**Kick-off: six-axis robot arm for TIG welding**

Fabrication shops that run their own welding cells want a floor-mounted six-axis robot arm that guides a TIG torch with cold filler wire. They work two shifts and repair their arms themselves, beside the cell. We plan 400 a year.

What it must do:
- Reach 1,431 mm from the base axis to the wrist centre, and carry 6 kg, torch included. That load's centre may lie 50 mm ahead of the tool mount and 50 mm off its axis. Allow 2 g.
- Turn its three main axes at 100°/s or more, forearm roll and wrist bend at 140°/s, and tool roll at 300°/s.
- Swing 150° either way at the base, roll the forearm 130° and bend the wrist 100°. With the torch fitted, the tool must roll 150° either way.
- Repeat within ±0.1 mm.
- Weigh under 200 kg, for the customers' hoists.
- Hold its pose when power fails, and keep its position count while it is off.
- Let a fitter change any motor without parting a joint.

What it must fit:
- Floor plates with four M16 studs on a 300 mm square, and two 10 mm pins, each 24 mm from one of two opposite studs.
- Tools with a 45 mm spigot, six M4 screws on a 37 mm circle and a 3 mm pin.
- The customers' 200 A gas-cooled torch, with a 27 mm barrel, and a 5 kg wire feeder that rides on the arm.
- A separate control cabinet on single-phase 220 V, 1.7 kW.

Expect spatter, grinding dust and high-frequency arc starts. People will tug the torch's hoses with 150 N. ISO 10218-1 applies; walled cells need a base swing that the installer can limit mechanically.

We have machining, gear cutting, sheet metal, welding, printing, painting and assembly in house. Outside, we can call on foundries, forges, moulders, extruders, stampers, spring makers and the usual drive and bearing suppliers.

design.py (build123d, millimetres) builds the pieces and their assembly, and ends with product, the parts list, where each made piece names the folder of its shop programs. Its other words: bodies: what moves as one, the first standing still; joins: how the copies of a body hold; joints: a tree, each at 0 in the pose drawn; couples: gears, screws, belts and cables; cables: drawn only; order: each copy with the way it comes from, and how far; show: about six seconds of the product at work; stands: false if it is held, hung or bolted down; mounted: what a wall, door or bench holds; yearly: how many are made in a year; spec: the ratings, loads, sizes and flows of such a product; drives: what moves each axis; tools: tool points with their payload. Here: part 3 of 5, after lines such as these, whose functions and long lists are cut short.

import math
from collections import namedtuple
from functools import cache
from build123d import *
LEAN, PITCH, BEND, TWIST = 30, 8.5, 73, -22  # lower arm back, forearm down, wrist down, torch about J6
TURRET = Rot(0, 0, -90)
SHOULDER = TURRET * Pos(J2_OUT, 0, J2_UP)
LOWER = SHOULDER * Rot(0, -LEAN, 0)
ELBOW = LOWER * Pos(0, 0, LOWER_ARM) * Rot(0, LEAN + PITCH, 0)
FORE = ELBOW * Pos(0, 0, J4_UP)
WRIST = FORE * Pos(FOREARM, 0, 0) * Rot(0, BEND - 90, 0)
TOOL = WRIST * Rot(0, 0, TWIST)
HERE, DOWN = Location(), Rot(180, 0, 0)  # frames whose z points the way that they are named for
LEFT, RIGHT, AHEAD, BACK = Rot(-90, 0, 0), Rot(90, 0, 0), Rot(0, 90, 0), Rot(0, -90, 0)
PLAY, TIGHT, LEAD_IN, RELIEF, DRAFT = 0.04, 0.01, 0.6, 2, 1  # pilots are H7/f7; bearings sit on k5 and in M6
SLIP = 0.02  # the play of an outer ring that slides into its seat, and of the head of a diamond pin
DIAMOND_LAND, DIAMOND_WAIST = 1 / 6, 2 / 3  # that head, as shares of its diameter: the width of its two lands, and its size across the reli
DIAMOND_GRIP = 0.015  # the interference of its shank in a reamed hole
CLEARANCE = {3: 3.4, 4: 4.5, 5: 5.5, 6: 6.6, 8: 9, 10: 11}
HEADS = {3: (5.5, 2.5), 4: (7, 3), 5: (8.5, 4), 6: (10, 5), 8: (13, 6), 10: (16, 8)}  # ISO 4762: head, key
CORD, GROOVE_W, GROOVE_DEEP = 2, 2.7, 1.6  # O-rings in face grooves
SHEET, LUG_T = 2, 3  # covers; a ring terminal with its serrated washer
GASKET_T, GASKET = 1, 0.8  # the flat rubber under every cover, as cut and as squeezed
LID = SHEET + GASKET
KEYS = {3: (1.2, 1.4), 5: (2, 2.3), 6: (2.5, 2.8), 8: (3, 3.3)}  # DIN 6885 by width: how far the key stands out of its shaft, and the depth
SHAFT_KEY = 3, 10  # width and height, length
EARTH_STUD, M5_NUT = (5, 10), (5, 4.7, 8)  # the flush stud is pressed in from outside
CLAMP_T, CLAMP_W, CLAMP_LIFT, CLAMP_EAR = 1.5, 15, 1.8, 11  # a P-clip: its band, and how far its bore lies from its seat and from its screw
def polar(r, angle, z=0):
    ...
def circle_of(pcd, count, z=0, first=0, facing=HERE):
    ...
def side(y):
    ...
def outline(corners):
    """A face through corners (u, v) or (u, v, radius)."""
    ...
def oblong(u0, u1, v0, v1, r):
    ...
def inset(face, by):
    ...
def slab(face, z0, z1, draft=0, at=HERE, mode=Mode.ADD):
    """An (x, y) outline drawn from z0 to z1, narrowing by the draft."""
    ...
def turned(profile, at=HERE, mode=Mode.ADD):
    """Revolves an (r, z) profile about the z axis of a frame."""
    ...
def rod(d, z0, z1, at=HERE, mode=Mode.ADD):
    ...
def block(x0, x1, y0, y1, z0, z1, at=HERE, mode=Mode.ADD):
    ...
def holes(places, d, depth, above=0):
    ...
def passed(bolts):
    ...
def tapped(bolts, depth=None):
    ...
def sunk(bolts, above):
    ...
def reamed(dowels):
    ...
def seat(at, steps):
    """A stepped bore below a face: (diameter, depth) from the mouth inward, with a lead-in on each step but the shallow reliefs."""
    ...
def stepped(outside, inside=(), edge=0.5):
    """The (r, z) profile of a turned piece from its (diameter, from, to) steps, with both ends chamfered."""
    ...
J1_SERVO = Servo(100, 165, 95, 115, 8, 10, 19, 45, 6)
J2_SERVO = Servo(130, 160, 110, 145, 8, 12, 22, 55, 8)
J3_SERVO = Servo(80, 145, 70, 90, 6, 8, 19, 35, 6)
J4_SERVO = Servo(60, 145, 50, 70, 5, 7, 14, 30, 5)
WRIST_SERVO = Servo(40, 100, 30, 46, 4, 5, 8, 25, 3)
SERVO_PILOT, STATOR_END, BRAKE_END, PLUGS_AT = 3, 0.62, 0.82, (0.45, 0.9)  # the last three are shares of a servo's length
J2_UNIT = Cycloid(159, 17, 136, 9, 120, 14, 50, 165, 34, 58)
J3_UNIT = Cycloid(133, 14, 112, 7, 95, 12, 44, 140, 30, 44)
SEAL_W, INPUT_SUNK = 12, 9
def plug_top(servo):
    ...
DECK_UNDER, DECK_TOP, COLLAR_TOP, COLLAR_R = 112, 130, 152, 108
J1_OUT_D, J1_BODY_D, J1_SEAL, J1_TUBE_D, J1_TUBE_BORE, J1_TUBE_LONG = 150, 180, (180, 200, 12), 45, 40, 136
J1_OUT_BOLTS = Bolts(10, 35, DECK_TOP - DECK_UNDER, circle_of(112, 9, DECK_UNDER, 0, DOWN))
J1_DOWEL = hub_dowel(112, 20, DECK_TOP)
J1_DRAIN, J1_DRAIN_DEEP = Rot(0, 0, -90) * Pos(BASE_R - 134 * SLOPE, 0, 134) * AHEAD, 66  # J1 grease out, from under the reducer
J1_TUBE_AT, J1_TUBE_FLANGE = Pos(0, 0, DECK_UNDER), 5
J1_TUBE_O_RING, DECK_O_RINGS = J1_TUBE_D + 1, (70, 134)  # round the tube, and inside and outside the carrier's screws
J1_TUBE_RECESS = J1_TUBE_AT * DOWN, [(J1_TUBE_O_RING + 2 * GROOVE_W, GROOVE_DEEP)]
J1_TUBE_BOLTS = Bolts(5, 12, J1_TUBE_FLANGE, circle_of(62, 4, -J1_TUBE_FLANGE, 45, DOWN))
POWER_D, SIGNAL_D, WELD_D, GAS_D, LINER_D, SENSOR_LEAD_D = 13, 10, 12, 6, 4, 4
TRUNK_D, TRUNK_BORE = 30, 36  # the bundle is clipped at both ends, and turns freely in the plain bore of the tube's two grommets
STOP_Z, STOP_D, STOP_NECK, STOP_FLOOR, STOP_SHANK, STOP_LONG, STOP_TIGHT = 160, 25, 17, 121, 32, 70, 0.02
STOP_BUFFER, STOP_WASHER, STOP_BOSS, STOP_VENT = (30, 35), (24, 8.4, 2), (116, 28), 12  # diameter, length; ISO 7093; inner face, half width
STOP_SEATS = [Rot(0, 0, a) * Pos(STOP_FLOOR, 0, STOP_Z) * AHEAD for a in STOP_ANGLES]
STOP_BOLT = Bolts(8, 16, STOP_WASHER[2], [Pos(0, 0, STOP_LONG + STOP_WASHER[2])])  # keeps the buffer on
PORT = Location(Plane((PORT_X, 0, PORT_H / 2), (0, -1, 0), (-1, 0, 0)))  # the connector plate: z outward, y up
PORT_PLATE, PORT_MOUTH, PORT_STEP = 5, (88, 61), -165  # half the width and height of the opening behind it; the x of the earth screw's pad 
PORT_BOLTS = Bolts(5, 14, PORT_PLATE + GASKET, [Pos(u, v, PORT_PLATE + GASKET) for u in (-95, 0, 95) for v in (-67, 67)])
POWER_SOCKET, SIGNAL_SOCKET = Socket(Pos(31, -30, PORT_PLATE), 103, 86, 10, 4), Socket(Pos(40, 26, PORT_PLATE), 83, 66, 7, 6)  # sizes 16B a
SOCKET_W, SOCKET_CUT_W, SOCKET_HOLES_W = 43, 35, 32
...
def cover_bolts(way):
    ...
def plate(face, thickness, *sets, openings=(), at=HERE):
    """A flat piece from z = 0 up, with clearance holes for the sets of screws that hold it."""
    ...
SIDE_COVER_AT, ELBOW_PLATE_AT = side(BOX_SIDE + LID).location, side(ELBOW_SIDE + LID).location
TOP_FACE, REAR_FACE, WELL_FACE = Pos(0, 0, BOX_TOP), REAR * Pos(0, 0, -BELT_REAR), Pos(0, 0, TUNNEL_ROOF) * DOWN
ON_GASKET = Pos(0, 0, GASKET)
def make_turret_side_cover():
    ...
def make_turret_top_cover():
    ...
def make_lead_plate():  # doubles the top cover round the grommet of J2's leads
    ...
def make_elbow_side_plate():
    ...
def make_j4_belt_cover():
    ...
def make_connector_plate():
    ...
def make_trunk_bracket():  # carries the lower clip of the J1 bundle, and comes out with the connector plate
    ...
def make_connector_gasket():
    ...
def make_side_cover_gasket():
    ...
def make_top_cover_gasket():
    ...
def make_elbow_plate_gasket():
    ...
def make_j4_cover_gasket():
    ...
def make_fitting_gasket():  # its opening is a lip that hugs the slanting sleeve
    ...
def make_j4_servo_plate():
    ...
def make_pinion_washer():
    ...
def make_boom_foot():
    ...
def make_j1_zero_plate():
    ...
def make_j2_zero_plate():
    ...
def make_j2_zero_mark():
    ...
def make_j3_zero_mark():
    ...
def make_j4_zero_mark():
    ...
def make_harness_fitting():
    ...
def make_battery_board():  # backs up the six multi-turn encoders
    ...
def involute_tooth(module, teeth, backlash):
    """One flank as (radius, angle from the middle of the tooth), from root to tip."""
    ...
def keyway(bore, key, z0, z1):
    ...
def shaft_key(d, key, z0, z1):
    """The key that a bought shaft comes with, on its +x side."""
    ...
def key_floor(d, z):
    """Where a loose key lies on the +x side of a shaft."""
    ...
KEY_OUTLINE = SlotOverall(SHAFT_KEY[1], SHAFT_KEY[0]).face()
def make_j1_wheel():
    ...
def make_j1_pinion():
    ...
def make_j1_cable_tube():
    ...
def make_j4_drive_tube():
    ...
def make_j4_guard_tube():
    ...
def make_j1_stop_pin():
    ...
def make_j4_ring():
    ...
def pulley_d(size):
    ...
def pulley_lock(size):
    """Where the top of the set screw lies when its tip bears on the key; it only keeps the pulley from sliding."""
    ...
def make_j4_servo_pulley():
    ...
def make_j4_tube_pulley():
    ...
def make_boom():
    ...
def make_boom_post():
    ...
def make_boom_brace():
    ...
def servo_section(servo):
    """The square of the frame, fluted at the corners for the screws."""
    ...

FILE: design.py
def servo_plug(servo, share, from_r):
    rod(min(servo.frame / 4.5, 24), from_r, plug_top(servo), Pos(0, 0, -share * servo.length) * AHEAD)


def servo_stator(servo):
    half, end = servo.frame / 2, -STATOR_END * servo.length
    with BuildPart() as stator:
        slab(oblong(-half, half, -half, half, servo.frame / 12), -servo.flange, 0)
        slab(servo_section(servo), end, -servo.flange)
        rod(servo.pilot - PLAY, 0, SERVO_PILOT)
        servo_plug(servo, PLUGS_AT[0], half - 2)
        rod(0.45 * servo.frame + 1, end + 6, -servo.flange - 4, mode=Mode.SUBTRACT)
        rod(servo.shaft + 6.1, end, SERVO_PILOT, mode=Mode.SUBTRACT)
        holes(circle_of(servo.pcd, 4, 0, 45), CLEARANCE[servo.screw], servo.flange)
    return stator.part


def servo_brake(servo):
    with BuildPart() as brake:
        slab(inset(servo_section(servo), 0.4), -BRAKE_END * servo.length, -STATOR_END * servo.length)
        rod(servo.shaft + 7, -servo.length, 0, mode=Mode.SUBTRACT)
    return brake.part


def servo_encoder(servo):
    r, start = 0.44 * servo.frame, -BRAKE_END * servo.length
    with BuildPart() as encoder:
        if servo.frame < 100:
            slab(servo_section(servo), -servo.length, start)
        else:
            slab(Rot(0, 0, 22.5) * outline([(*polar(r / math.cos(math.pi / 8), 45 * k)[:2], 3) for k in range(8)]), -servo.length, start)
            chamfer(encoder.faces().sort_by(Axis.Z)[0].edges(), 1.5)
        servo_plug(servo, PLUGS_AT[1], r - 2)
        rod(servo.shaft + 7, start - 8, start, mode=Mode.SUBTRACT)
    return encoder.part


def servo_rotor(servo, shoulder=SERVO_PILOT, end_screw=None):
    core = (-STATOR_END * servo.length + 6.1, -servo.flange - 4.1)
    with BuildPart() as rotor:
        turned(stepped([(servo.shaft + 6, -BRAKE_END * servo.length - 6, core[0]), (0.45 * servo.frame, *core), (servo.shaft + 6, core[1], shoulder), (servo.shaft - 0.02, shoulder, servo.reach)]))
        shaft_key(servo.shaft, servo.key, 10, servo.reach - 3)
        if end_screw:
            tapped(end_screw)
    return rotor.part


J1_ROTOR_AT = J1_SERVO_PAD * Rot(0, 0, J1_PHASE) * DOWN
J1_PINION_PLACE = J1_PINION_AT * Rot(0, 0, J1_PHASE)
J1_END_SCREW = J1_PINION_BOLT.moved(J1_ROTOR_AT.inverse() * J1_PINION_PLACE)
J2_END_SCREW, J3_END_SCREW = J2_DRAW_BOLT.moved(Pos(0, 0, J2_SEAT_Y - J2_SERVO_Y)), J3_DRAW_BOLT.moved(Pos(0, 0, J3_SEAT_Y - J3_SERVO_Y))


# ================================================================ bought: reducers
def ring_of(outside, inside=(), edge=0.5, passes=None, taps=None, dowels=None):
    with BuildPart() as ring:
        turned(stepped(outside, inside, edge))
        if passes:
            passed(passes)
        if taps:
            tapped(taps)
        if dowels:
            reamed(dowels)
    return ring.part


J1_UNIT_AT, J1_INPUT_AT = Pos(0, 0, DECK_TOP), Pos(0, 0, DECK_TOP) * Rot(0, 0, J1_SERVO_ANGLE)
J1_CARRIER_TAPS = J1_OUT_BOLTS.moved(J1_UNIT_AT.inverse())
J1_INPUT_TAPS = J1_WHEEL_BOLTS.moved(J1_UNIT_AT.inverse() * J1_WHEEL_AT)


def make_j1_reducer_carrier():
    return ring_of([(J1_OUT_D - PLAY, 0, 20), (158, 20, 40), (J1_OUT_D - PLAY, 40, 65)], [(60, 0, 39.9), (65, 39.9, 50.1), (60, 50.1, 65)], taps=J1_CARRIER_TAPS,
                   dowels=J1_DOWEL.moved(J1_UNIT_AT.inverse()).opposite)


def make_j1_reducer_case():
    under = SKIRT_UNDER - DECK_TOP
    return ring_of([(J1_BODY_D, 8, under - J1_FLANGE), (J1_CASE_D, under - J1_FLANGE, under), (J1_PILOT - PLAY, under, J1_UNIT_TOP - DECK_TOP)],
                   [(J1_OUT_D + 0.06, 8, 19.95), (159, 19.95, 40.05), (J1_OUT_D + 0.06, 40.05, J1_UNIT_TOP - DECK_TOP)], passes=J1_CASE_BOLTS.moved(J1_UNIT_AT.inverse()))


def make_j1_reducer_centre_gear():
    return ring_of([(59.9, 30, 40), (64, 40, 50), (59.9, 50, 67), (96, 67, 75), (J1_WHEEL_REGISTER[0] - PLAY, 75, 78)], [(J1_WHEEL_BORE, 30, 78)], taps=J1_INPUT_TAPS)


def cycloid_case(unit, bolts):
    return ring_of([(unit.pilot - PLAY, -unit.pilot_long, 0), (unit.case, 0, unit.flange), (unit.out + 12, unit.flange, unit.flange + 5)],
                   [(unit.out + 0.1, -unit.pilot_long, 2.95), (unit.out + 7, 2.95, 11.05), (unit.out + 0.1, 11.05, unit.flange + 5)], passes=bolts)


def cycloid_output(unit, taps, dowel):
    back = 1 - unit.pilot_long
    with BuildPart() as output:
        turned(stepped([(unit.out, back, 3), (unit.out + 6, 3, 11), (unit.out, 11, unit.face - unit.out_long), (unit.out - PLAY, unit.face - unit.out_long, unit.face)]))
        rod(unit.sleeve + 0.1, back, unit.face, mode=Mode.SUBTRACT)
        rod(unit.well, unit.face - 2, unit.face, mode=Mode.SUBTRACT)
        tapped(taps)
        reamed(dowel)
    return output.part


def cycloid_input(unit, servo, flange_z, bolt):
    start, tip = flange_z + SERVO_PILOT + 1, flange_z + servo.reach
    with BuildPart() as gear:
        turned(stepped([(unit.sleeve, start, tip + 5), (unit.sleeve - 12, tip + 5, unit.face - INPUT_SUNK)]))
        rod(servo.shaft, start, tip, mode=Mode.SUBTRACT)
        keyway(servo.shaft, servo.key, start, tip)
        passed(bolt)
    return gear.part


J2_OUTPUT_AT, J3_OUTPUT_AT = J2_HUB * Pos(0, 0, J2_SEAT_Y), J3_HUB * Pos(0, 0, J3_SEAT_Y)
J2_OUTPUT_TAPS, J3_OUTPUT_TAPS = J2_OUT_BOLTS.moved(Pos(0, 0, -J2_SEAT_Y)), J3_OUT_BOLTS.moved(Pos(0, 0, -J3_SEAT_Y))
J4_OUTPUT_TAPS = J4_OUT_BOLTS.moved(Pos(0, 0, -J4_SEAT_X))
J4_HUB_D, J4_LOCK_Z = 48, -20
J4_INPUT_LOCK = Pos(J4_BEARING[0] / 2 + KEYS[SHAFT_KEY[0]][0] + 5, 0, J4_LOCK_Z) * AHEAD


def make_j4_reducer_case():  # a closed unit with its own seals at input and output; the one in the J4 ring keeps dust from it
    return ring_of([(J4_GUARD_D - 2 * J4_GUARD_WALL - 0.2, -14, -8), (J4_PILOT - PLAY, -8, 0), (J4_CASE_D, 0, J4_FLANGE)],
                   [(44.1, -14, -2), (J4_OUT_D + 0.1, -2, 3.95), (90, 3.95, 12.05), (J4_OUT_D + 0.1, 12.05, J4_FLANGE)], passes=J4_CASE_BOLTS)


def make_j4_reducer_output():
    return ring_of([(J4_OUT_D, -1.5, 4), (89, 4, 12), (J4_OUT_D, 12, 44.5), (J4_OUT_D - PLAY, 44.5, J4_OUT_FACE)], [(44.1, -1.5, 5.9), (51, 5.9, 12.1), (44.1, 12.1, 22), (28, 22, J4_OUT_FACE)],
                   taps=J4_OUTPUT_TAPS, dowels=J4_DOWEL.moved(Pos(0, 0, -J4_SEAT_X)))


def make_j4_wave_generator():
    with BuildPart() as generator:
        turned(stepped([(J4_HUB_D, -28, -15), (44, -15, 6), (50, 6, 12), (44, 12, 20)], [(J4_BEARING[0], -28, -13.5), (J4_TUBE_BORE, -13.5, 20)]))
        keyway(J4_BEARING[0], SHAFT_KEY[0], -28, -13.5)
        holes([Pos(J4_HUB_D / 2, 0, J4_LOCK_Z) * AHEAD], 4, 8)
    return generator.part


def wave_case(bolts, rear, rear_pilot=0):
    """A nose carries the rear bearing out to the mitre gear, where there is one."""
    (_, bore, width), pilot = INPUT_BEARING, -WAVE_FLANGE - rear_pilot
    outside = [(28, rear, pilot), (WAVE_BODY - PLAY, pilot, -WAVE_FLANGE)] * bool(rear_pilot) + [(WAVE_CASE_D, -WAVE_FLANGE, 0), (WAVE_BODY - PLAY, 0, WAVE_FACE - 4)]
    inside = [(bore, rear, rear + width), (bore - 2, rear + width, -2.5), (WAVE_OUT_D + 0.06, -2.5, 3.95), (51, 3.95, 9.05), (WAVE_OUT_D + 0.06, 9.05, WAVE_FACE - 4)]
    return ring_of(outside, inside, passes=bolts)


def wave_output(taps):
    with BuildPart() as output:
        turned(stepped([(WAVE_OUT_D - PLAY, -2, 4), (50, 4, 9), (WAVE_OUT_D - PLAY, 9, WAVE_FACE)]))
        seat(Pos(0, 0, -2) * DOWN, [(37, 2 + INPUT_FRONT), (INPUT_BEARING[1], 2 + INPUT_FRONT + INPUT_BEARING[2]), (INPUT_BEARING[1] - 2, 3 + INPUT_FRONT + INPUT_BEARING[2])])
        tapped(taps)
    return output.part


def wave_generator(rear, end):
    """The cam on its input shaft, whose keyed end begins 2 behind the rear bearing."""
    bore, _, width = INPUT_BEARING
    with BuildPart() as generator:
        turned(stepped([(WRIST_SERVO.shaft - 0.02, end, rear - 2), (bore, rear - 2, rear + width), (bore + 2, rear + width, -2), (36, -2, INPUT_FRONT - 0.5),
                        (bore + 2, INPUT_FRONT - 0.5, INPUT_FRONT), (bore, INPUT_FRONT, INPUT_FRONT + width)]))
        shaft_key(WRIST_SERVO.shaft, WRIST_SERVO.key, rear - 15, rear - 3)
    return generator.part


J6_OUTPUT_TAPS = FLANGE_BOLTS.moved(Pos(0, 0, WAVE_FACE))
BEVEL_LOCK = Pos(SMALL_BEARING[0] / 2 + KEYS[SHAFT_KEY[0]][0] + 6, 0, 24) * AHEAD


def make_mitre_gear():  # stock hardened gear, with its apex at the origin
    r, cone = BEVEL_MODULE * BEVEL_Z / 2, math.sqrt(0.5)
    flank = [(rho * cone * r / (r + (r / cone - rho) * cone), a / cone) for rho, a in involute_tooth(BEVEL_MODULE, BEVEL_Z / cone, BACKLASH)]
    flank = [flank[k] for k in (0, 2, 4, -1)]
    rim = [(rho * math.cos(t := 2 * math.pi * k / BEVEL_Z + way * a), rho * math.sin(t)) for k in range(BEVEL_Z) for way in (-1, 1) for rho, a in flank[::-way]]
    with BuildPart() as gear:
        loft([Pos(0, 0, z) * Face(Wire.make_polygon([(u * z / r, v * z / r) for u, v in rim])) for z in (9, 19)], ruled=True)
        turned([(0, 11.5), (9.3, 11.5), (11.6, 9.2), (r + 1.5, r - 1.5), (r - 3.5, r + 3.5), (0, r + 3.5)], mode=Mode.INTERSECT)
        turned([(0, 18), (11, 18), (11, BEVEL_BACK - 1), (6, BEVEL_BACK - 1), (6, BEVEL_BACK), (0, BEVEL_BACK)])
        rod(SMALL_BEARING[0], 0, BEVEL_BACK, mode=Mode.SUBTRACT)
        keyway(SMALL_BEARING[0], SHAFT_KEY[0], 0, BEVEL_BACK)
        holes([Pos(11, 0, 24) * AHEAD], 4, 8)
    return gear.part


# ================================================================ bought: standard parts
@cache
def cap_screw(d, length):
    head, key = HEADS[d]
    with BuildPart() as screw:
        turned([(0, -length), (0.39 * d, -length), (d / 2, 0.11 * d - length), (d / 2, 0), (head / 2, 0), (head / 2, 0.9 * d), (head / 2 - 0.09 * d, d), (0, d)])
        with BuildSketch(Plane.XY.offset(d)):
            RegularPolygon(key / 2, 6, major_radius=False)
        extrude(amount=-0.55 * d, mode=Mode.SUBTRACT)
    return screw.part


@cache
def set_screw(d, length):
    with BuildPart() as screw:
        turned([(0, -length), (0.39 * d, -length), (d / 2, 0.11 * d - length), (d / 2, 0), (0, 0)])
        with BuildSketch():
            RegularPolygon(d / 4, 6, major_radius=False)
        extrude(amount=-d / 2, mode=Mode.SUBTRACT)
    return screw.part


def dowel_pin(d, length):
    return ring_of([(d, 0, length)], edge=0.1 * d)


def diamond_pin(size):  # its shank is pressed in below z = 0; its head gives 0.05 either way along x
    r, half, lead = (size.d - SLIP) / 2, size.length / 2, 0.1 * size.d
    land, waist = DIAMOND_LAND * size.d / 2, DIAMOND_WAIST * size.d / 2
    corner = math.sqrt(r * r - land * land)
    with BuildPart() as pin:
        turned(stepped([(size.d + DIAMOND_GRIP, -half, 0), (2 * r, 0, half)], edge=lead))
        for turn in (0, 180):
            slab(outline([(waist, 0), (land, corner), (land, size.d), (size.d, size.d), (size.d, -size.d), (land, -size.d), (land, -corner)]), 0, half, at=Rot(0, 0, turn), mode=Mode.SUBTRACT)
    return pin.part


def make_shaft_key():
    return plate(KEY_OUTLINE, SHAFT_KEY[0])


def bearing_ring(size, outer, ball=0):
    bore, outside, width = size
    track, land = bore + 0.32 * (outside - bore) + 0.6 * outer, (width - ball - 0.1 * outer) / 2
    race = [(track, 0, land), (track + ball, land, width - land), (track, width - land, width)] if ball else [(track, 0, width)]
    return ring_of([(outside, 0, width)], race, 0.3) if outer else ring_of(race, [(bore, 0, width)], 0.3)


def lip_seal(shaft, bore, width):  # as sold: the lip is under the shaft's size, and the jacket over the bore's
    r0, r1 = shaft / 2 - 0.3, bore / 2 + 0.12
    with BuildPart() as seal:
        turned([(r1 - 0.5, 0), (r1, 0.8), (r1, width), (r0 + 1, width), (r0 + 1, width - 2), (r0, 3), (r0, 2), (r0 + 2.2, 1), (r0 + 2.5, width - 2), (r1 - 2, width - 2), (r1 - 2, 0)])
    return seal.part


def o_ring(bore):
    with BuildPart() as ring:
        Torus((bore + CORD) / 2, CORD / 2)
    return ring.part


def belt(size, centres):
    with BuildPart() as loop:
        with BuildSketch():
            with Locations((centres / 2, 0)):
                SlotCenterToCenter(centres, pulley_d(size) + 2 * BELT_T)
                SlotCenterToCenter(centres, pulley_d(size), mode=Mode.SUBTRACT)
        extrude(amount=BELT_W)
    return loop.part


def grommet(hole, leads, play=0):  # split, to go round leads that have their plugs on; z runs into the hole
    with BuildPart() as bush:
        turned(stepped([(hole + 6, -3, 0), (hole + 0.4, 0, 8)], edge=1))
        for d, x, y in leads:
            rod(d + play, -3, 8, Pos(x, y), Mode.SUBTRACT)
    return bush.part

def make_j4_lead_bush():
    bore, seat_r, rim = LEAD_BUSH_BORE / 2, FORE_TUBE_D / 2 - FORE_TUBE_WALL + 0.1, LEAD_BUSH_BORE / 2 + LEAD_BUSH_FLARE + 1
    with BuildPart() as bush:
        turned([(bore, 10, 0.5), (seat_r - 0.4, 10), (seat_r, 9), (seat_r, 0), (rim, 0), (rim, -4, 0.8), (bore, -4, LEAD_BUSH_FLARE)])
    return bush.part


def p_clip(d, with_nut=False):
    centre, ear = Pos(0, 0, d / 2 + CLAMP_LIFT) * LEFT, Pos(d / 2 + CLAMP_EAR, 0, CLAMP_T)
    with BuildPart() as clamp:
        rod(d + 2 * CLAMP_T, -CLAMP_W / 2, CLAMP_W / 2, centre)
        slab(oblong(0, d / 2 + CLAMP_EAR + 8, -CLAMP_W / 2, CLAMP_W / 2, 3), 0, CLAMP_T)
        rod(d, -CLAMP_W, CLAMP_W, centre, Mode.SUBTRACT)
        holes([ear], CLEARANCE[5], CLAMP_T)
        if with_nut:
            add(ear * nut(*M5_NUT))
    return clamp.part


def make_boom_socket():
    """The fixed half of the torch's coupling: a sleeve over the boom's end, and inside it the contact and the gas way."""
    with BuildPart() as socket:
        turned(stepped([(37, -16, -4), (COUPLING_THREAD, -4, COUPLING_FACE)], edge=1))
        rod(BOOM_D + 0.3, -16, 0, mode=Mode.SUBTRACT)
        rod(BOOM_D - 2 * BOOM_WALL - 0.5, COUPLING_TAIL, 0)
        for d, long, x, y in COUPLING_PINS:
            holes([Pos(x, y, COUPLING_FACE)], d, long + 1)
        holes([Pos(*COUPLING_PINS[1][2:], COUPLING_FACE)], 3, COUPLING_FACE - COUPLING_TAIL)
        holes([COUPLING_LOCK], 4, 6)
    return socket.part


def make_torch_plug():
    """The half that comes off with the torch: two pins, a collar for the nut, and the cuff of the conduit with the liner's branch."""
    with BuildPart() as plug:
        turned(stepped([(COUPLING_THREAD - 3, COUPLING_FACE, 12), (29, 12, 17), (39, 17, CUFF[1])], edge=1))
        for d, long, x, y in COUPLING_PINS:
            rod(d - PLAY, COUPLING_FACE - long, COUPLING_FACE, Pos(x, y))
        rod(LINER_UNION_D + 3, -14, 6, LINER_INLET)
        rod(CONDUIT_D, *CUFF, mode=Mode.SUBTRACT)
        holes([Pos(*COUPLING_PINS[1][2:], CUFF[0])], 3, CUFF[0] + COUPLING_PINS[1][1])
        rod(LINER_D, -26, 0, LINER_INLET, Mode.SUBTRACT)
        rod(LINER_UNION_D - PLUG_TIGHT, 0, 28, LINER_INLET, Mode.SUBTRACT)
    return plug.part


def make_coupling_nut():
    ribs = [step for z in (-3, 2, 7) for step in ((43, z, z + 3.5), (41, z + 3.5, z + 5))]
    return ring_of([*ribs, (40, 12, 16)], [(COUPLING_THREAD, -3, COUPLING_FACE + 1), (COUPLING_THREAD - 2.5, COUPLING_FACE + 1, 12), (29.5, 12, 16)])


def cable_tie(lead=0):
    """Round the boom, with its head on top, and round the lead if it holds one."""
    with BuildSketch() as inside:
        Circle(BOOM_D / 2 + 0.03)
        if lead:
            with Locations(TIED_LEAD):
                Circle(lead / 2 + 0.03)
            make_hull()
    with BuildPart() as tie:
        extrude(Face(inside.face().outer_wire().offset_2d(1.2)), amount=5)
        block(-BOOM_D / 2 - 5, 0, -2.5, 2.5, -1, 6)
        slab(inside.face(), -1, 6, mode=Mode.SUBTRACT)
    return tie.part


def bulkhead_socket(size):
    half, wide = size.pitch / 2, SOCKET_W / 2
    with BuildPart() as socket:
        slab(oblong(-half - 5, half + 5, -wide, wide, 4), 0, 4)
        slab(oblong(5 - half, half - 5, -wide, wide, 5), 4, 28)
        slab(oblong(8 - half, half - 8, -18, 18, 3), 14, 28, mode=Mode.SUBTRACT)
        slab(oblong(11.5 - half, half - 11.5, -16, 16, 2), -14, 24)
        holes([Pos(7 * (u - (size.columns - 1) / 2), 28 / size.rows * (v - (size.rows - 1) / 2), 24) for u in range(size.columns) for v in range(size.rows)], 2.6, 8)
        holes([Pos(u * half, v * SOCKET_HOLES_W / 2, 4) for u in (-1, 1) for v in (-1, 1)], CLEARANCE[4], 4)
    return socket.part


def nut(d, high, across):
    with BuildPart() as hexagon:
        with BuildSketch():
            RegularPolygon(across / 2, 6, major_radius=False)
            Circle(d / 2, mode=Mode.SUBTRACT)
        extrude(amount=high)
    return hexagon.part


def clinch_stud(d, length):
    with BuildPart() as stud:
        turned([(0, 0), (d / 2, 0), (d / 2, length - 0.12 * d), (0.39 * d, length), (0, length)])
    return stud.part


def make_conduit_gland():
    ribs = [p for z in (21.5, 25) for p in ((19, z), (18, z), (18, z + 1.5), (19, z + 1.5))]
    with BuildPart() as gland:
        turned([(GLAND_HOLE / 2, -14), (GLAND_HOLE / 2, 0), (32, 0), (32, 7, 2), (27, 9), (25, 18, 4), (19, 20), *ribs, (19, 28), (HARNESS_D / 2, 28), (HARNESS_D / 2, -14)])
    return gland.part


def plug_outline(size, more=0):
    long, wide = size.poles / 2 * size.pitch + 1.4 + more, 2 * size.pitch + 1.4 + more
    return oblong(-long / 2, long / 2, -wide / 2, wide / 2, 1 + more / 2)


def power_nose(size, at, mode=Mode.ADD):
    """What goes into a junction block, with the rib that keys it."""
    slab(plug_outline(size, PLUG_TIGHT * (mode == Mode.ADD)), -PLUG_IN, 0, at=at, mode=mode)
    block(size.pitch, size.pitch + 2, 0, size.pitch + 1.7, -PLUG_IN, 0, at, mode)


def signal_nose(at, mode=Mode.ADD):
    rod(SIGNAL_PLUG_D - 4 + PLUG_TIGHT * (mode == Mode.ADD), -PLUG_IN, 0, at, mode)
    block(0, SIGNAL_PLUG_D / 2 - 1, -1, 1, -PLUG_IN, 0, at, mode)


def junction_block(size):
    with BuildPart() as junction:
        slab(oblong(-size.long / 2, size.long / 2, -JUNCTION_W / 2, JUNCTION_W / 2, 3), 0, JUNCTION_H)
        signal_nose(size.signal, Mode.SUBTRACT)
        for plug, at in size.power.items():
            power_nose(plug, at, Mode.SUBTRACT)
        passed(junction_bolts(size))
        sunk(junction_bolts(size), JUNCTION_H)
    return junction.part


def power_plug(size):
    with BuildPart() as plug:
        slab(plug_outline(size, 5), 0, PLUG_LONG)
        power_nose(size, HERE)
        block(-3, 3, 0, size.pitch + 6, 0, 12)  # the latch
        with Locations(Pos(0, 0, -PLUG_IN) * DOWN), GridLocations(size.pitch, size.pitch, size.poles // 2, 2):
            Hole(size.pitch / 4, PLUG_IN)
    return plug.part


def make_signal_plug():
    r = SIGNAL_PLUG_D / 2
    with BuildPart() as plug:
        turned([(0, 0), (r, 0), (r, PLUG_LONG - 8), (r - 2, PLUG_LONG), (0, PLUG_LONG)])
        signal_nose(HERE)
    return plug.part


def make_lead_socket():
    d, _, long = LEAD_SOCKET_THREAD
    return ring_of([(d, 6 - long, 0), (d + 4, 0, LEAD_PLUG[2])], [(LEAD_PLUG[0] - 3, 6 - long, LEAD_PLUG[2] - LEAD_PLUG[1] - 1), (LEAD_PLUG[0], LEAD_PLUG[2] - LEAD_PLUG[1] - 1, LEAD_PLUG[2])], 0.3)


def make_sensor_plug():
    return ring_of([(LEAD_PLUG[0], -LEAD_PLUG[1], 0), (10, 0, 16), (7, 16, PLUG_LONG)])


def angle_plug():
    with BuildPart() as plug:
        turned(stepped([(12, -4, ANGLE_PLUG_OUT + 6)], edge=1))
        rod(9, 0, ANGLE_PLUG_TAIL, Pos(0, 0, ANGLE_PLUG_OUT) * AHEAD)
        rod(WRIST_SERVO.frame / 4.5, -4, 0, mode=Mode.SUBTRACT)
    return plug.part


def make_earth_lug():
    with BuildPart() as lug:
        slab(oblong(-12, 5, -5, 5, 4.9), 0, LUG_T)
        rod(CLEARANCE[EARTH_BOLT.d], 0, LUG_T, mode=Mode.SUBTRACT)
    return lug.part


def make_gas_union():
    return ring_of([(UNION_D, -18, 0), (17, 0, 4), (UNION_D, 4, 14)], [(GAS_D, -18, -6), (GAS_D - 2, -6, 2), (GAS_D, 2, 14)])


def make_liner_union():  # the two liners butt in it, so that the wire touches only plastic
    return ring_of([(LINER_UNION_D, 0, 24), (LINER_UNION_D - 2, 24, 28)], [(LINER_D, 0, 28)])


def hex_plug(d, head, high):
    with BuildPart() as plug:
        rod(d, -6, 0)
        with BuildSketch():
            RegularPolygon(head / 2, 6, major_radius=False)
        extrude(amount=4)
        turned([(0, 4), (head / 2 - 1.5, 4), (head / 2 - 1.5, high, 1.5), (0, high)])
    return plug.part


# ================================================================ bought: collision sensor and torch
def make_collision_sensor():
    with BuildPart() as sensor:
        turned([(0, -3), (10 - PLAY / 2, -3), (10 - PLAY / 2, 0), (35, 0), (35, 2), (SENSOR_D / 2, 7, 2), (SENSOR_D / 2, 26), (SENSOR_D / 2 + 0.6, 26.5), (SENSOR_D / 2 + 0.6, SENSOR_W - 2), (0, SENSOR_W - 2)])
        rod(LEAD_PLUG[0] + 4, -8, 0, SENSOR_SOCKET)
        holes([SENSOR_SOCKET], LEAD_PLUG[0], LEAD_PLUG[1] + 1)
        passed(SENSOR_BOLTS)
        reamed(SENSOR_DOWEL.opposite)
    return sensor.part


SENSOR_STUD_TAP = LINK_BOLT.moved(SENSOR_AT.inverse() * LINK_AT)


def make_sensor_mount():
    with BuildPart() as mount:
        turned([(0, SENSOR_W - 2), (SENSOR_D / 2, SENSOR_W - 2), (SENSOR_D / 2, SENSOR_W + 1), (26.5, SENSOR_W + 1), (26.5, 47), (24, 49), (26, 52), (23, 55), (25, 58), (20, 61), (20, 77), (17, 80),
                (STUD_D / 2 - PLAY / 2, 80), (STUD_D / 2 - PLAY / 2, STUD_END - 0.5), (STUD_D / 2 - 0.6, STUD_END), (0, STUD_END)])
        passed(SENSOR_BOLTS)
        tapped(SENSOR_STUD_TAP)
        holes(LINK_PIN.moved(SENSOR_AT.inverse() * LINK_AT).places, LINK_PIN.d, STUD_D, STUD_D)
    return mount.part


def make_sensor_band():
    """The worm-drive clip on the sensor's boot."""
    worm = Rot(0, 0, 190) * Pos(25.5, 0, 65) * LEFT
    with BuildPart() as band:
        add(ring_of([(46, 61, 69)], [(40, 61, 69)]))
        rod(7, -6, 6, worm)
        with BuildSketch(Plane(worm).offset(6)):
            RegularPolygon(3, 6, major_radius=False)
        extrude(amount=4)
    return band.part


def make_torch_body():
    with BuildPart() as torch:
        turned([(0, -100), (11.5, -100), (TORCH_D / 2 - 0.02, -97), (TORCH_D / 2 - 0.02, 88, 2), (0, 88)])
        with BuildLine() as path:
            Spline(*BOOT)
        with BuildSketch(Plane(BOOT[0], z_dir=path.line % 0)):
            Circle(BOOT_D / 2)
        sweep(path=path.line)
    return torch.part


def make_torch_nozzle():
    with BuildPart() as nozzle:
        turned([(4.5, TORCH_TIP + 3), (6, TORCH_TIP + 3), (7, -134), (10, -124), (10, -117), (11, -116), (11, -108), (12, -107), (12, -100), (4.5, -100)])  # the cup, and the two steps of its insulator
    return nozzle.part


def make_torch_back_cap():
    with BuildPart() as cap:
        turned([(0, 97), (9, 97), (10, 111), (20, 112), (20, 122, 2), (0, 122)])
        holes(circle_of(47, 6, 123), 13, 14)
    return cap.part


def make_wire_guide():
    with BuildPart() as guide:
        rod(GUIDE_D, -14, 20)
        with BuildLine() as path:
            Spline((0, 0, -13), (-4, 0, -38), (-13, 0, -60), tangents=[(0, 0, -1), (-0.45, 0, -1)])
        with BuildSketch(Plane.XY.offset(-13)):
            Circle(2.2)
        sweep(path=path.line)
        rod(GUIDE_D, -9, -1, Plane(path.line @ 1, z_dir=path.line % 1).location)  # its screw-on tip
    return guide.part


# ================================================================ where each copy stands
def along(frame):
    return [round(v, 6) for v in Plane(frame).z_dir]


def point(frame, *p):
    return [round(v, 3) for v in (frame * Pos(*p or (0, 0, 0))).position]


def way(frame, *v):
    return [round(c, 5) for c in ((frame * Pos(*v)).position - frame.position).normalized()]


def across_boom(angle):
    return ELBOW * Pos(on_boom(angle)) * Rot(0, 90 - angle, 0)


J1_WHEEL = TURRET * J1_WHEEL_AT * Rot(0, 0, J1_SERVO_ANGLE)
J1_MOTOR, J2_MOTOR, J3_MOTOR, J4_MOTOR = TURRET * J1_SERVO_AT, TURRET * J2_SERVO_AT, ELBOW * J3_SERVO_AT, ELBOW * J4_SERVO_AT
J5_MOTOR, J6_MOTOR = FORE * J5_SERVO_AT, FORE * J6_SERVO_AT
J5_OUTPUT = WRIST * J5_AXIS.inverse() * J5_UNIT_AT
J6_INPUT = WRIST * J6_UNIT_AT * Rot(0, 0, 180 / BEVEL_Z)
J6_BEVEL = WRIST * DOWN * Rot(0, 0, 180 / BEVEL_Z)
J4_PULLEYS = J4_MOTOR * Pos(0, 0, BELT_FLOOR - J4_BELT_X + TEETH_W) * DOWN, ELBOW * J4_AXIS * Pos(0, 0, J4_BELT_X) * DOWN
WRIST_PULLEYS = [J5_MOTOR * Pos(0, 0, WRIST_BELT_Y - ROOM_FLOOR + TEETH_W) * DOWN, FORE * J5_UNIT_AT * Pos(0, 0, ROOM_FLOOR - WRIST_BELT_Y) * DOWN,
                 J6_MOTOR * Pos(0, 0, WRIST_BELT_Y - ROOM_FLOOR + TEETH_W) * DOWN, WRIST * RIGHT * Pos(0, 0, WRIST_BELT_Y)]
PANEL, CARTRIDGE, SENSOR, STOP = TURRET * PORT * ON_GASKET, WRIST * CARTRIDGE_AT, TOOL * SENSOR_AT, TURRET * STOP_SEATS[0]
J1_BEARING_AT, J5_BEARING_AT, J4_BEARING_AT = TURRET * Pos(0, 0, J1_BEARING_Z), CARTRIDGE * Pos(0, 0, 5), ELBOW * J4_AXIS * Pos(0, 0, BELT_FLOOR)
SHAFT_BEARINGS = [CARTRIDGE * Pos(0, 0, z) for z in (-17, 18)]
COUPLING = ELBOW * COUPLING_AT
BUSH_AT = Pos(BOOM_0) * Rot(0, 90 + BOOM_FALL, 0)
LEAD_TIES = [across_boom(-5), COUPLING * Pos(0, 0, -32)]
GROMMETS = [TURRET * LEAD_HOLES[0], TURRET * J2_LEAD_EXIT, *[ELBOW * p for p in ELBOW_LEAD_HOLES]]
TRUNK_GROMMETS = [TURRET * J1_TUBE_AT * Pos(0, 0, -J1_TUBE_FLANGE), TURRET * J1_TUBE_AT * Pos(0, 0, J1_TUBE_LONG) * DOWN]
SUNK_PLUG = Pos(0, 0, -1)
GREASE_PLUGS = [*[TURRET * p * SUNK_PLUG for p in TURRET_PLUGS], *[LOWER * p for p in HUB_PLUGS], ELBOW * ELBOW_PLUG * SUNK_PLUG, TURRET * J1_DRAIN * SUNK_PLUG, WRIST * WRIST_PLUG * SUNK_PLUG]
JUNCTIONS = [TURRET * TURRET_JUNCTION.at, ELBOW * ELBOW_JUNCTION.at]
ARM_PLUGS, SIGNAL_PLUGS = zip(*[(at * size.power[ARM_PLUG], at * size.signal) for at, size in zip(JUNCTIONS, (TURRET_JUNCTION, ELBOW_JUNCTION))])
MAIN_PLUG_AT, SENSOR_PLUGS = JUNCTIONS[0] * TURRET_JUNCTION.power[MAIN_PLUG], [ELBOW * LEAD_SOCKET * Pos(0, 0, LEAD_PLUG[2]), SENSOR * SENSOR_SOCKET]
WRIST_PLUGS = [[motor * socket for motor in (J5_MOTOR, J6_MOTOR)] for socket in WRIST_SOCKETS]  # power, encoder
HARNESS_CLAMPS = [TURRET * HARNESS_CLAMP, LOWER * TUNNEL_CLAMP]
TRUNK_CLAMPS = [PANEL * BRACKET_AT * BRACKET_CLAMP, TURRET * TRUNK_CLAMP]
EARTH_STUDS = [TURRET * SIDE_STUD, ELBOW * ELBOW_STUD * Rot(0, 0, 180)]
EARTH_LUGS = [PANEL * EARTH_BOLT.mouths[0], LOWER * ARM_EARTH_BOLT.mouths[0], TURRET * BASE_EARTH_BOLT.mouths[0], *[at * Pos(0, 0, SHEET) for at in EARTH_STUDS]]
BELT_COVERS = [FORE * Pos(0, hand * GASKET, 0) for hand in (1, -1)]
J2_INPUT, J3_INPUT = J2_MOTOR * Pos(0, 0, J2_SEAT_Y - J2_SERVO_Y), J3_MOTOR * Pos(0, 0, J3_SEAT_Y - J3_SERVO_Y)
J5_INPUT_BEARINGS, J6_INPUT_BEARINGS = ([at * Pos(0, 0, z) for z in (rear, INPUT_FRONT)] for at, rear in ((FORE * J5_UNIT_AT, J5_INPUT_REAR), (WRIST * J6_UNIT_AT, J6_INPUT_REAR)))
HUB_DOWELS = [TURRET * J1_DOWEL.places[0], LOWER * J2_HUB * J2_DOWEL.opposite.places[0], LOWER * J3_HUB * J3_DOWEL.opposite.places[0], FORE * AHEAD * J4_DOWEL.opposite.places[0]]
TOOL_DOWELS = [TOOL * ADAPTER_AT * FLANGE_DOWEL.opposite.places[0], SENSOR * SENSOR_DOWEL.places[0]]
SHAFT_KEYS = [*[ELBOW * J4_TUBE_AT * key_floor(J4_BEARING[0], z) for z in J4_TUBE_KEYS], *[WRIST * CROSS_SHAFT_AT * key_floor(SMALL_BEARING[0], z) for z in CROSS_SHAFT_KEYS]]
MARKS = {
    "J1 zero plate-1": TURRET * Pos(0, 0, SKIRT_UNDER + 2), "J2 zero plate-1": TURRET * J2_AXIS * Rot(0, 0, -56) * Pos(0, 0, SEAM - 15),
    "J2 zero mark-1": TURRET * J2_AXIS * Rot(0, 0, -23) * Pos(0, 0, SEAM - 9), "J2 zero mark-2": SHOULDER * LEFT * Rot(0, 0, -23 - LEAN) * Pos(0, 0, HUB_FACE + 10) * DOWN,
    "J3 zero mark-1": ELBOW * LEFT * Rot(0, 0, -9) * Pos(0, 0, SEAM - 6.5), "J3 zero mark-2": ELBOW * LEFT * Rot(0, 0, -9 - LEAN - PITCH) * Pos(0, 0, HUB_FACE + 7) * DOWN,
    "J4 zero mark-1": ELBOW * J4_AXIS * Rot(0, 0, J4_MARK_ANGLE) * Pos(0, 0, BARREL_FRONT - 11), "J4 zero pointer-1": FORE * AHEAD * Rot(0, 0, J4_MARK_ANGLE) * Pos(0, 0, POINTER_PAD[1] - 1) * DOWN,
    "J5 zero plate-1": FORE * J5_AXIS * LEFT * Rot(0, 0, -9) * Pos(0, 0, 61)}
SQUEEZED = Pos(0, 0, -GROOVE_DEEP / 2)

# name: (screws, their frame, the body that carries them, finish). All are grade 12.9; they and the set screws go in with threadlocker, and plugs with sealant.
# The seats of the covers' screws are masked from the paint, so that each cover is bonded to its link.
BLACK, RED, BRIGHT = "blackened steel", "#d8281e paint", "zinc steel"
SCREWS = {
    "J1 carrier screw": (J1_OUT_BOLTS, TURRET, "base", BLACK),
    "J1 tube screw": (J1_TUBE_BOLTS, TURRET * J1_TUBE_AT, "base", BLACK),
    "Connector plate screw": (PORT_BOLTS, TURRET * PORT, "base", BLACK),
    "Socket screw": (SOCKET_BOLTS, PANEL, "base", BRIGHT),
    "Earth screw": (EARTH_BOLT, PANEL, "base", BRIGHT),
    "Base earth screw": (BASE_EARTH_BOLT, TURRET, "base", BRIGHT),
    "J1 stop screw": (STOP_BOLT, STOP, "base", BLACK),
    "Board screw": (BOARD_BOLTS, PANEL * BOARD_AT, "base", BRIGHT),
    "Bracket screw": (BRACKET_BOLTS, PANEL * BRACKET_AT, "base", BRIGHT),
    "Bracket clamp screw": (BRACKET_CLAMP_BOLT, PANEL * BRACKET_AT, "base", BRIGHT),
    "J1 case screw": (J1_CASE_BOLTS, TURRET, "turret", BLACK),
    "J1 wheel screw": (J1_WHEEL_BOLTS, J1_WHEEL, "J1 input", BLACK),
    "J1 pinion screw": (J1_PINION_BOLT, TURRET * J1_PINION_PLACE, "J1 rotor", BLACK),
    "J1 servo screw": (J1_SERVO_BOLTS, J1_MOTOR, "turret", BLACK),
    "Skirt screw": (SKIRT_BOLTS, TURRET, "turret", BLACK),
    "Side cover screw": (SIDE_COVER_BOLTS, TURRET, "turret", BLACK),
    "Top cover screw": (TOP_COVER_BOLTS, TURRET, "turret", BLACK),
    "Lead plate screw": (LEAD_PLATE_BOLTS, TURRET, "turret", BLACK),
    "Junction screw": (junction_bolts(TURRET_JUNCTION), JUNCTIONS[0], "turret", BRIGHT),
    "Harness clamp screw": (HARNESS_CLAMP_BOLT, TURRET, "turret", BRIGHT),
    "Trunk clamp screw": (TRUNK_CLAMP_BOLT, TURRET, "turret", BRIGHT),
    "Fitting screw": (FITTING_BOLTS, TURRET * FITTING_AT, "turret", BLACK),
    "J2 case screw": (J2_CASE_BOLTS, TURRET * J2_UNIT_AT, "turret", BLACK),
    "J2 servo screw": (J2_SERVO_BOLTS, J2_MOTOR, "turret", BLACK),
    "J2 draw bolt": (J2_DRAW_BOLT, J2_INPUT, "J2 rotor", BLACK),
    "J2 hub screw": (J2_OUT_BOLTS, LOWER * J2_HUB, "lower arm", RED),
    "J3 hub screw": (J3_OUT_BOLTS, LOWER * J3_HUB, "lower arm", RED),
    "Hose clamp screw": (CLAMP_BOLTS, LOWER, "lower arm", BLACK),
    "Tunnel clamp screw": (TUNNEL_CLAMP_BOLT, LOWER, "lower arm", BLACK),
    "Arm earth screw": (ARM_EARTH_BOLT, LOWER, "lower arm", BLACK),
    "J3 case screw": (J3_CASE_BOLTS, ELBOW * J3_UNIT_AT, "elbow", BLACK),
    "J3 servo screw": (J3_SERVO_BOLTS, J3_MOTOR, "elbow", BLACK),
    "J3 draw bolt": (J3_DRAW_BOLT, J3_INPUT, "J3 rotor", BLACK),
    "J4 case screw": (J4_CASE_BOLTS, ELBOW * J4_UNIT_AT, "elbow", BLACK),
    "J4 ring screw": (J4_RING_BOLTS, ELBOW * J4_RING_AT, "elbow", BLACK),
    "J4 servo screw": (J4_SERVO_BOLTS, J4_MOTOR, "elbow", BLACK),
    "J4 plate screw": (J4_PLATE_BOLTS, J4_MOTOR, "elbow", BLACK),
    "J4 cover screw": (REAR_COVER_BOLTS, ELBOW * REAR, "elbow", BLACK),
    "Elbow plate screw": (ELBOW_PLATE_BOLTS, ELBOW, "elbow", BLACK),
    "Elbow junction screw": (junction_bolts(ELBOW_JUNCTION), JUNCTIONS[1], "elbow", BRIGHT),

    "Boom screw": (FOOT_BOLTS, ELBOW * FOOT_AT, "elbow", BLACK),
    "Forearm screw": (J4_OUT_BOLTS, FORE * AHEAD, "forearm", BLACK),
    "J5 case screw": (J5_CASE_BOLTS, FORE * J5_UNIT_AT, "forearm", BLACK),
    "J5 servo screw": (WRIST_SERVO_BOLTS, J5_MOTOR, "forearm", BLACK),
    "J6 servo screw": (WRIST_SERVO_BOLTS, J6_MOTOR, "forearm", BLACK),
    "J5 plate screw": (J5_PLATE_BOLTS, FORE, "forearm", BLACK),
    "J6 plate screw": (J6_PLATE_BOLTS, FORE, "forearm", BLACK),
    "J5 cover screw": (cover_bolts(1), BELT_COVERS[0], "forearm", BLACK),
    "J6 cover screw": (cover_bolts(-1), BELT_COVERS[1], "forearm", BLACK),
    "Well cover screw": (WELL_BOLTS, FORE, "forearm", BLACK),
    "Wrist screw": (J5_OUT_BOLTS, J5_OUTPUT, "wrist", BLACK),
    "Bearing seat screw": (CARTRIDGE_BOLTS, CARTRIDGE, "wrist", BLACK),
    "J6 case screw": (J6_CASE_BOLTS, WRIST * J6_UNIT_AT, "wrist", BLACK),
    "Collar screw": (COLLAR_BOLTS, WRIST * COLLAR_AT, "wrist", BLACK),
    "Seal cap screw": (CAP_BOLTS, WRIST * CAP_AT, "wrist", BLACK),
    "Flange screw": (FLANGE_BOLTS, TOOL * FLANGE_AT, "tool", BLACK),
    "Adapter screw": (ADAPTER_BOLTS, TOOL * ADAPTER_AT, "tool", BLACK),
    "Sensor screw": (SENSOR_BOLTS, SENSOR, "tool", BLACK),
    "Link screw": (LINK_BOLT, TOOL * LINK_AT, "tool", BLACK),
    "Link pinch screw": (LINK_PINCH, TOOL * LINK_AT, "tool", BLACK),
    "Torch clamp screw": (PIVOT_BOLTS, TOOL * CLAMP_AT, "tool", BLACK),
    "Torch pinch screw": (CLAMP_PINCH, TOOL * CLAMP_AT, "tool", BLACK),
}
LONG_SET_SCREWS = [J4_PULLEYS[0] * pulley_lock(J4_DRIVER), *[p * pulley_lock(WRIST_PULLEY) for p in WRIST_PULLEYS]]
GEAR_SET_SCREWS = [J6_BEVEL * BEVEL_LOCK, WRIST * RIGHT * BEVEL_LOCK]
SHORT_SET_SCREWS = [J4_PULLEYS[1] * pulley_lock(J4_DRIVEN), ELBOW * J4_UNIT_AT * J4_INPUT_LOCK, TOOL * GUIDE_AT * GUIDE_LOCKS[0] * Pos(0, 0, -0.5), TOOL * GUIDE_AT * GUIDE_LOCKS[1], COUPLING * COUPLING_LOCK]


def screws(name):
    bolts, frame = SCREWS[name][:2]
    return [frame * p * cap_screw(bolts.d, bolts.length) for p in bolts.places]


def copies(piece, places):
    return [p * piece for p in places]


def pins(size, places):
    return [p * Pos(0, 0, -size.length / 2) * dowel_pin(size.d, size.length) for p in places]


def belt_place(frame, wheel, servo_x, y):
    """From the wheel on the J5 axis toward its servo."""
    return frame * Location(Plane((wheel, y, 0), (servo_x - wheel, 0, SERVO_UP), (0, y, 0)))


if __name__ == "__main__":
    assembly = Compound(children=[
        TURRET * make_base(),  # Base-1
        TURRET * Pos(0, 0, COLLAR_TOP - J1_SEAL[2]) * lip_seal(*J1_SEAL),  # J1 seal-1
        TURRET * J1_UNIT_AT * make_j1_reducer_carrier(),  # J1 reducer carrier-1
        TURRET * J1_TUBE_AT * make_j1_cable_tube(),  # J1 cable tube-1
        *copies(grommet(J1_TUBE_BORE, [(TRUNK_BORE, 0, 0)]), TRUNK_GROMMETS),  # Trunk grommet
        TURRET * J1_TUBE_RECESS[0] * SQUEEZED * o_ring(J1_TUBE_O_RING),  # J1 tube O-ring-1
        TURRET * J1_UNIT_AT * SQUEEZED * o_ring(DECK_O_RINGS[0]),  # Inner deck O-ring-1
        TURRET * J1_UNIT_AT * SQUEEZED * o_ring(DECK_O_RINGS[1]),  # Outer deck O-ring-1
        *copies(diamond_pin(J1_DOWEL), HUB_DOWELS),  # Hub dowel
        STOP * make_j1_stop_pin(),  # J1 stop pin-1
        STOP * Pos(0, 0, STOP_LONG - STOP_BUFFER[1]) * ring_of([(STOP_BUFFER[0], 0, STOP_BUFFER[1])], [(STOP_NECK - 0.4, 0, STOP_BUFFER[1])]),  # J1 stop buffer-1
        STOP * Pos(0, 0, STOP_LONG) * ring_of([(STOP_WASHER[0], 0, STOP_WASHER[2])], [(STOP_WASHER[1], 0, STOP_WASHER[2])], 0.1),  # J1 stop washer-1
        TURRET * PORT * make_connector_gasket(),  # Connector gasket-1
        PANEL * make_connector_plate(),  # Connector plate-1
        PANEL * POWER_SOCKET.at * bulkhead_socket(POWER_SOCKET),  # Bulkhead socket-1
        PANEL * SIGNAL_SOCKET.at * bulkhead_socket(SIGNAL_SOCKET),  # Signal socket-1
        PANEL * WELD_SOCKET * ring_of([(WELD_SOCKET_D, -24, 0), (34, 0, 16)], [(13, -24, 16)]),  # Torch socket-1
        PANEL * WELD_SOCKET * Pos(0, 0, -PORT_PLATE - 6) * nut(WELD_SOCKET_D, 6, 32),  # Torch socket nut-1
        PANEL * GAS_UNION * make_gas_union(),  # Gas union-1
        PANEL * GAS_UNION * Pos(0, 0, -PORT_PLATE - 4) * nut(UNION_D, 4, 15),  # Union nut-1
        *copies(make_earth_lug(), EARTH_LUGS),  # Earth lug
        *copies(ring_of([(POST_D, 0, POST_H + PORT_PLATE)], [(3, 0, POST_H + PORT_PLATE)], 0.1), [PANEL * p for p in POSTS]),  # Board post
        PANEL * BOARD_AT * make_battery_board(),  # Battery board-1
        PANEL * BRACKET_AT * make_trunk_bracket(),  # Trunk bracket-1
        *copies(p_clip(TRUNK_D), TRUNK_CLAMPS),  # Trunk clamp

        TURRET * make_turret(),  # Turret-1
        *pins(DOG, [TURRET * DOG.places[0]]),  # J1 dog
        TURRET * J1_UNIT_AT * make_j1_reducer_case(),  # J1 reducer case-1
        TURRET * TURRET_SEAT[0] * SQUEEZED * o_ring(J1_PILOT),  # J1 case O-ring-1
        TURRET * J1_INPUT_AT * make_j1_reducer_centre_gear(),  # J1 reducer centre gear-1
        J1_WHEEL * make_j1_wheel(),  # J1 wheel-1
        *copies(bearing_ring(THIN_BEARING, False, THIN_BALL), [J1_BEARING_AT, J5_BEARING_AT]),  # Thin bearing inner ring
        *copies(bearing_ring(THIN_BEARING, True, THIN_BALL), [J1_BEARING_AT, J5_BEARING_AT]),  # Thin bearing outer ring
        J1_BEARING_AT * Pos(0, 0, THIN_BEARING[2] + 1) * lip_seal(*J1_TUBE_SEAL),  # J1 tube seal-1
        J1_MOTOR * servo_stator(J1_SERVO),  # J1 stator-1
        J1_MOTOR * servo_brake(J1_SERVO),  # J1 brake-1
        J1_MOTOR * servo_encoder(J1_SERVO),  # J1 encoder-1
        TURRET * J1_ROTOR_AT * servo_rotor(J1_SERVO, 7, J1_END_SCREW),  # J1 rotor-1
        TURRET * J1_PINION_PLACE * make_j1_pinion(),  # J1 pinion-1
        TURRET * J1_PINION_PLACE * Pos(0, 0, -J1_WASHER[1]) * make_pinion_washer(),  # Pinion washer-1
        TURRET * J1_SERVO_PAD * Pos(0, 0, -SERVO_PILOT) * SQUEEZED * o_ring(J1_O_RING),  # J1 servo O-ring-1
        TURRET * side(BOX_SIDE + GASKET_T).location * make_side_cover_gasket(),  # Side cover gasket-1
        TURRET * SIDE_COVER_AT * make_turret_side_cover(),  # Turret side cover-1
        *copies(clinch_stud(*EARTH_STUD), EARTH_STUDS),  # Earth stud
        *copies(nut(*M5_NUT), [at * Pos(0, 0, SHEET + LUG_T) for at in EARTH_STUDS]),  # Earth nut
        JUNCTIONS[0] * junction_block(TURRET_JUNCTION),  # Junction block-1
        MAIN_PLUG_AT * power_plug(MAIN_PLUG),  # Main power plug-1
        *copies(power_plug(ARM_PLUG), ARM_PLUGS),  # Power plug
        *copies(make_signal_plug(), SIGNAL_PLUGS),  # Signal plug
        TURRET * TOP_FACE * make_top_cover_gasket(),  # Top cover gasket-1
        TURRET * TOP_FACE * ON_GASKET * make_turret_top_cover(),  # Turret top cover-1
        TURRET * TOP_FACE * Pos(0, 0, LID) * make_lead_plate(),  # Lead plate-1
        TURRET * HOSE_ENTRY * DOWN * grommet(HOSE_HOLE, [(HOSE_D, 0, 0)]),  # Hose grommet-1
        *copies(grommet(GROMMET_D, LEADS), [at * DOWN for at in GROMMETS]),  # Lead grommet
        TURRET * FITTING_AT * make_fitting_gasket(),  # Fitting gasket-1
        TURRET * FITTING_AT * ON_GASKET * make_harness_fitting(),  # Harness fitting-1
        HARNESS_CLAMPS[0] * p_clip(HARNESS_D),  # Harness clamp-1
        *copies(set_screw(8, 8), GREASE_PLUGS),  # Grease plug
        MARKS["J1 zero plate-1"] * make_j1_zero_plate(),  # J1 zero plate-1

        TURRET * J2_UNIT_AT * cycloid_case(J2_UNIT, J2_CASE_BOLTS),  # J2 reducer case-1
        LOWER * J2_OUTPUT_AT * cycloid_output(J2_UNIT, J2_OUTPUT_TAPS, J2_DOWEL.moved(Pos(0, 0, -J2_SEAT_Y))),  # J2 reducer output-1
        J2_INPUT * cycloid_input(J2_UNIT, J2_SERVO, J2_SERVO_Y - J2_SEAT_Y, J2_DRAW_BOLT),  # J2 reducer input gear-1
        TURRET * J2_SEAT[0] * Pos(0, 0, -SEAL_W) * lip_seal(J2_UNIT.out, J2_UNIT.seal, SEAL_W),  # J2 seal-1
        J2_MOTOR * servo_stator(J2_SERVO),  # J2 stator-1
        J2_MOTOR * servo_brake(J2_SERVO),  # J2 brake-1
        J2_MOTOR * servo_encoder(J2_SERVO),  # J2 encoder-1
        J2_MOTOR * servo_rotor(J2_SERVO, end_screw=J2_END_SCREW),  # J2 rotor-1
        J2_MOTOR * DOWN * SQUEEZED * o_ring(J2_O_RING),  # J2 servo O-ring-1
        MARKS["J2 zero plate-1"] * make_j2_zero_plate(),  # J2 zero plate-1
        *copies(make_j2_zero_mark(), [MARKS["J2 zero mark-1"], MARKS["J2 zero mark-2"]]),  # J2 zero mark

        LOWER * make_lower_arm(),  # Lower arm-1
        LOWER * HUB_GROOVES[0] * SQUEEZED * o_ring(HUB_O_RINGS[0]),  # J2 hub O-ring-1
        LOWER * HUB_GROOVES[1] * SQUEEZED * o_ring(HUB_O_RINGS[1]),  # J3 hub O-ring-1
        *copies(p_clip(HOSE_D), [LOWER * c for c in CLAMPS]),  # Hose clamp
        HARNESS_CLAMPS[1] * p_clip(HARNESS_D, with_nut=True),  # Tunnel clamp-1

        ELBOW * make_elbow(),  # Elbow housing-1
        ELBOW * J3_UNIT_AT * cycloid_case(J3_UNIT, J3_CASE_BOLTS),  # J3 reducer case-1
        LOWER * J3_OUTPUT_AT * cycloid_output(J3_UNIT, J3_OUTPUT_TAPS, J3_DOWEL.moved(Pos(0, 0, -J3_SEAT_Y))),  # J3 reducer output-1
        J3_INPUT * cycloid_input(J3_UNIT, J3_SERVO, J3_SERVO_Y - J3_SEAT_Y, J3_DRAW_BOLT),  # J3 reducer input gear-1
        ELBOW * J3_SEAT[0] * Pos(0, 0, -SEAL_W) * lip_seal(J3_UNIT.out, J3_UNIT.seal, SEAL_W),  # J3 seal-1
        J3_MOTOR * servo_stator(J3_SERVO),  # J3 stator-1
        J3_MOTOR * servo_brake(J3_SERVO),  # J3 brake-1
        J3_MOTOR * servo_encoder(J3_SERVO),  # J3 encoder-1
        J3_MOTOR * servo_rotor(J3_SERVO, end_screw=J3_END_SCREW),  # J3 rotor-1
        J3_MOTOR * DOWN * SQUEEZED * o_ring(J3_O_RING),  # J3 servo O-ring-1
        *copies(make_j3_zero_mark(), [MARKS["J3 zero mark-1"], MARKS["J3 zero mark-2"]]),  # J3 zero mark
        JUNCTIONS[1] * junction_block(ELBOW_JUNCTION),  # Elbow junction block-1
        ELBOW * LEAD_SOCKET * make_lead_socket(),  # Sensor lead socket-1
        *copies(make_sensor_plug(), SENSOR_PLUGS),  # Sensor plug
        ELBOW * side(ELBOW_SIDE + GASKET_T).location * make_elbow_plate_gasket(),  # Elbow plate gasket-1
        ELBOW * ELBOW_PLATE_AT * make_elbow_side_plate(),  # Elbow side plate-1
        ELBOW * GLAND_AT * make_conduit_gland(),  # Conduit gland-1
        ELBOW * GLAND_AT * Pos(0, 0, -SHEET - 6) * nut(GLAND_HOLE, 6, 48),  # Gland nut-1

        ELBOW * J4_UNIT_AT * make_j4_reducer_case(),  # J4 reducer case-1
        ELBOW * J4_UNIT_AT * make_j4_reducer_output(),  # J4 reducer output-1
        ELBOW * J4_UNIT_AT * make_j4_wave_generator(),  # J4 wave generator-1
        ELBOW * J4_TUBE_AT * make_j4_drive_tube(),  # J4 drive tube-1
        *copies(make_shaft_key(), SHAFT_KEYS),  # Shaft key
        ELBOW * J4_AXIS * Pos(0, 0, J4_GUARD_X[0]) * make_j4_guard_tube(),  # J4 guard tube-1
        J4_BEARING_AT * bearing_ring(J4_BEARING, False),  # J4 bearing inner ring-1
        J4_BEARING_AT * bearing_ring(J4_BEARING, True),  # J4 bearing outer ring-1
        ELBOW * J4_RING_AT * make_j4_ring(),  # J4 ring-1
        ELBOW * J4_RING_AT * Pos(0, 0, J4_RING_W - J4_SEAL[2]) * lip_seal(*J4_SEAL),  # J4 seal-1
        J4_MOTOR * servo_stator(J4_SERVO),  # J4 stator-1
        J4_MOTOR * servo_brake(J4_SERVO),  # J4 brake-1
        J4_MOTOR * servo_encoder(J4_SERVO),  # J4 encoder-1
        J4_MOTOR * servo_rotor(J4_SERVO),  # J4 rotor-1
        J4_MOTOR * make_j4_servo_plate(),  # J4 servo plate-1
        J4_PULLEYS[0] * make_j4_servo_pulley(),  # J4 servo pulley-1
        J4_PULLEYS[1] * make_j4_tube_pulley(),  # J4 tube pulley-1
        ELBOW * REAR * Pos(0, 0, 1 - J4_BELT_X) * belt(J4_DRIVEN, J4_CENTRES),  # J4 belt-1
        ELBOW * REAR_FACE * make_j4_cover_gasket(),  # J4 cover gasket-1
        ELBOW * REAR_FACE * ON_GASKET * make_j4_belt_cover(),  # J4 belt cover-1
        MARKS["J4 zero mark-1"] * make_j4_zero_mark(),  # J4 zero mark-1

        ELBOW * FOOT_AT * make_boom_foot(),  # Boom foot-1
        ELBOW * POST_AT * make_boom_post(),  # Boom post-1
        ELBOW * BRACE_AT * make_boom_brace(),  # Boom brace-1
        ELBOW * make_boom(),  # Boom-1
        COUPLING * make_boom_socket(),  # Boom socket-1
        COUPLING * make_torch_plug(),  # Torch plug-1
        COUPLING * make_coupling_nut(),  # Coupling nut-1
        COUPLING * LINER_INLET * make_liner_union(),  # Liner union-1
        ELBOW * BUSH_AT * ring_of([(BOOM_D + 4, -3, 5)], [(HOSE_D, -3, 0), (BOOM_D - 0.5, 0, 5)]),  # Boom grommet-1
        ELBOW * BUSH_AT * Pos(0, 0, 7) * cable_tie(),  # Cable tie-1
        *copies(cable_tie(SENSOR_LEAD_D), LEAD_TIES),  # Lead tie
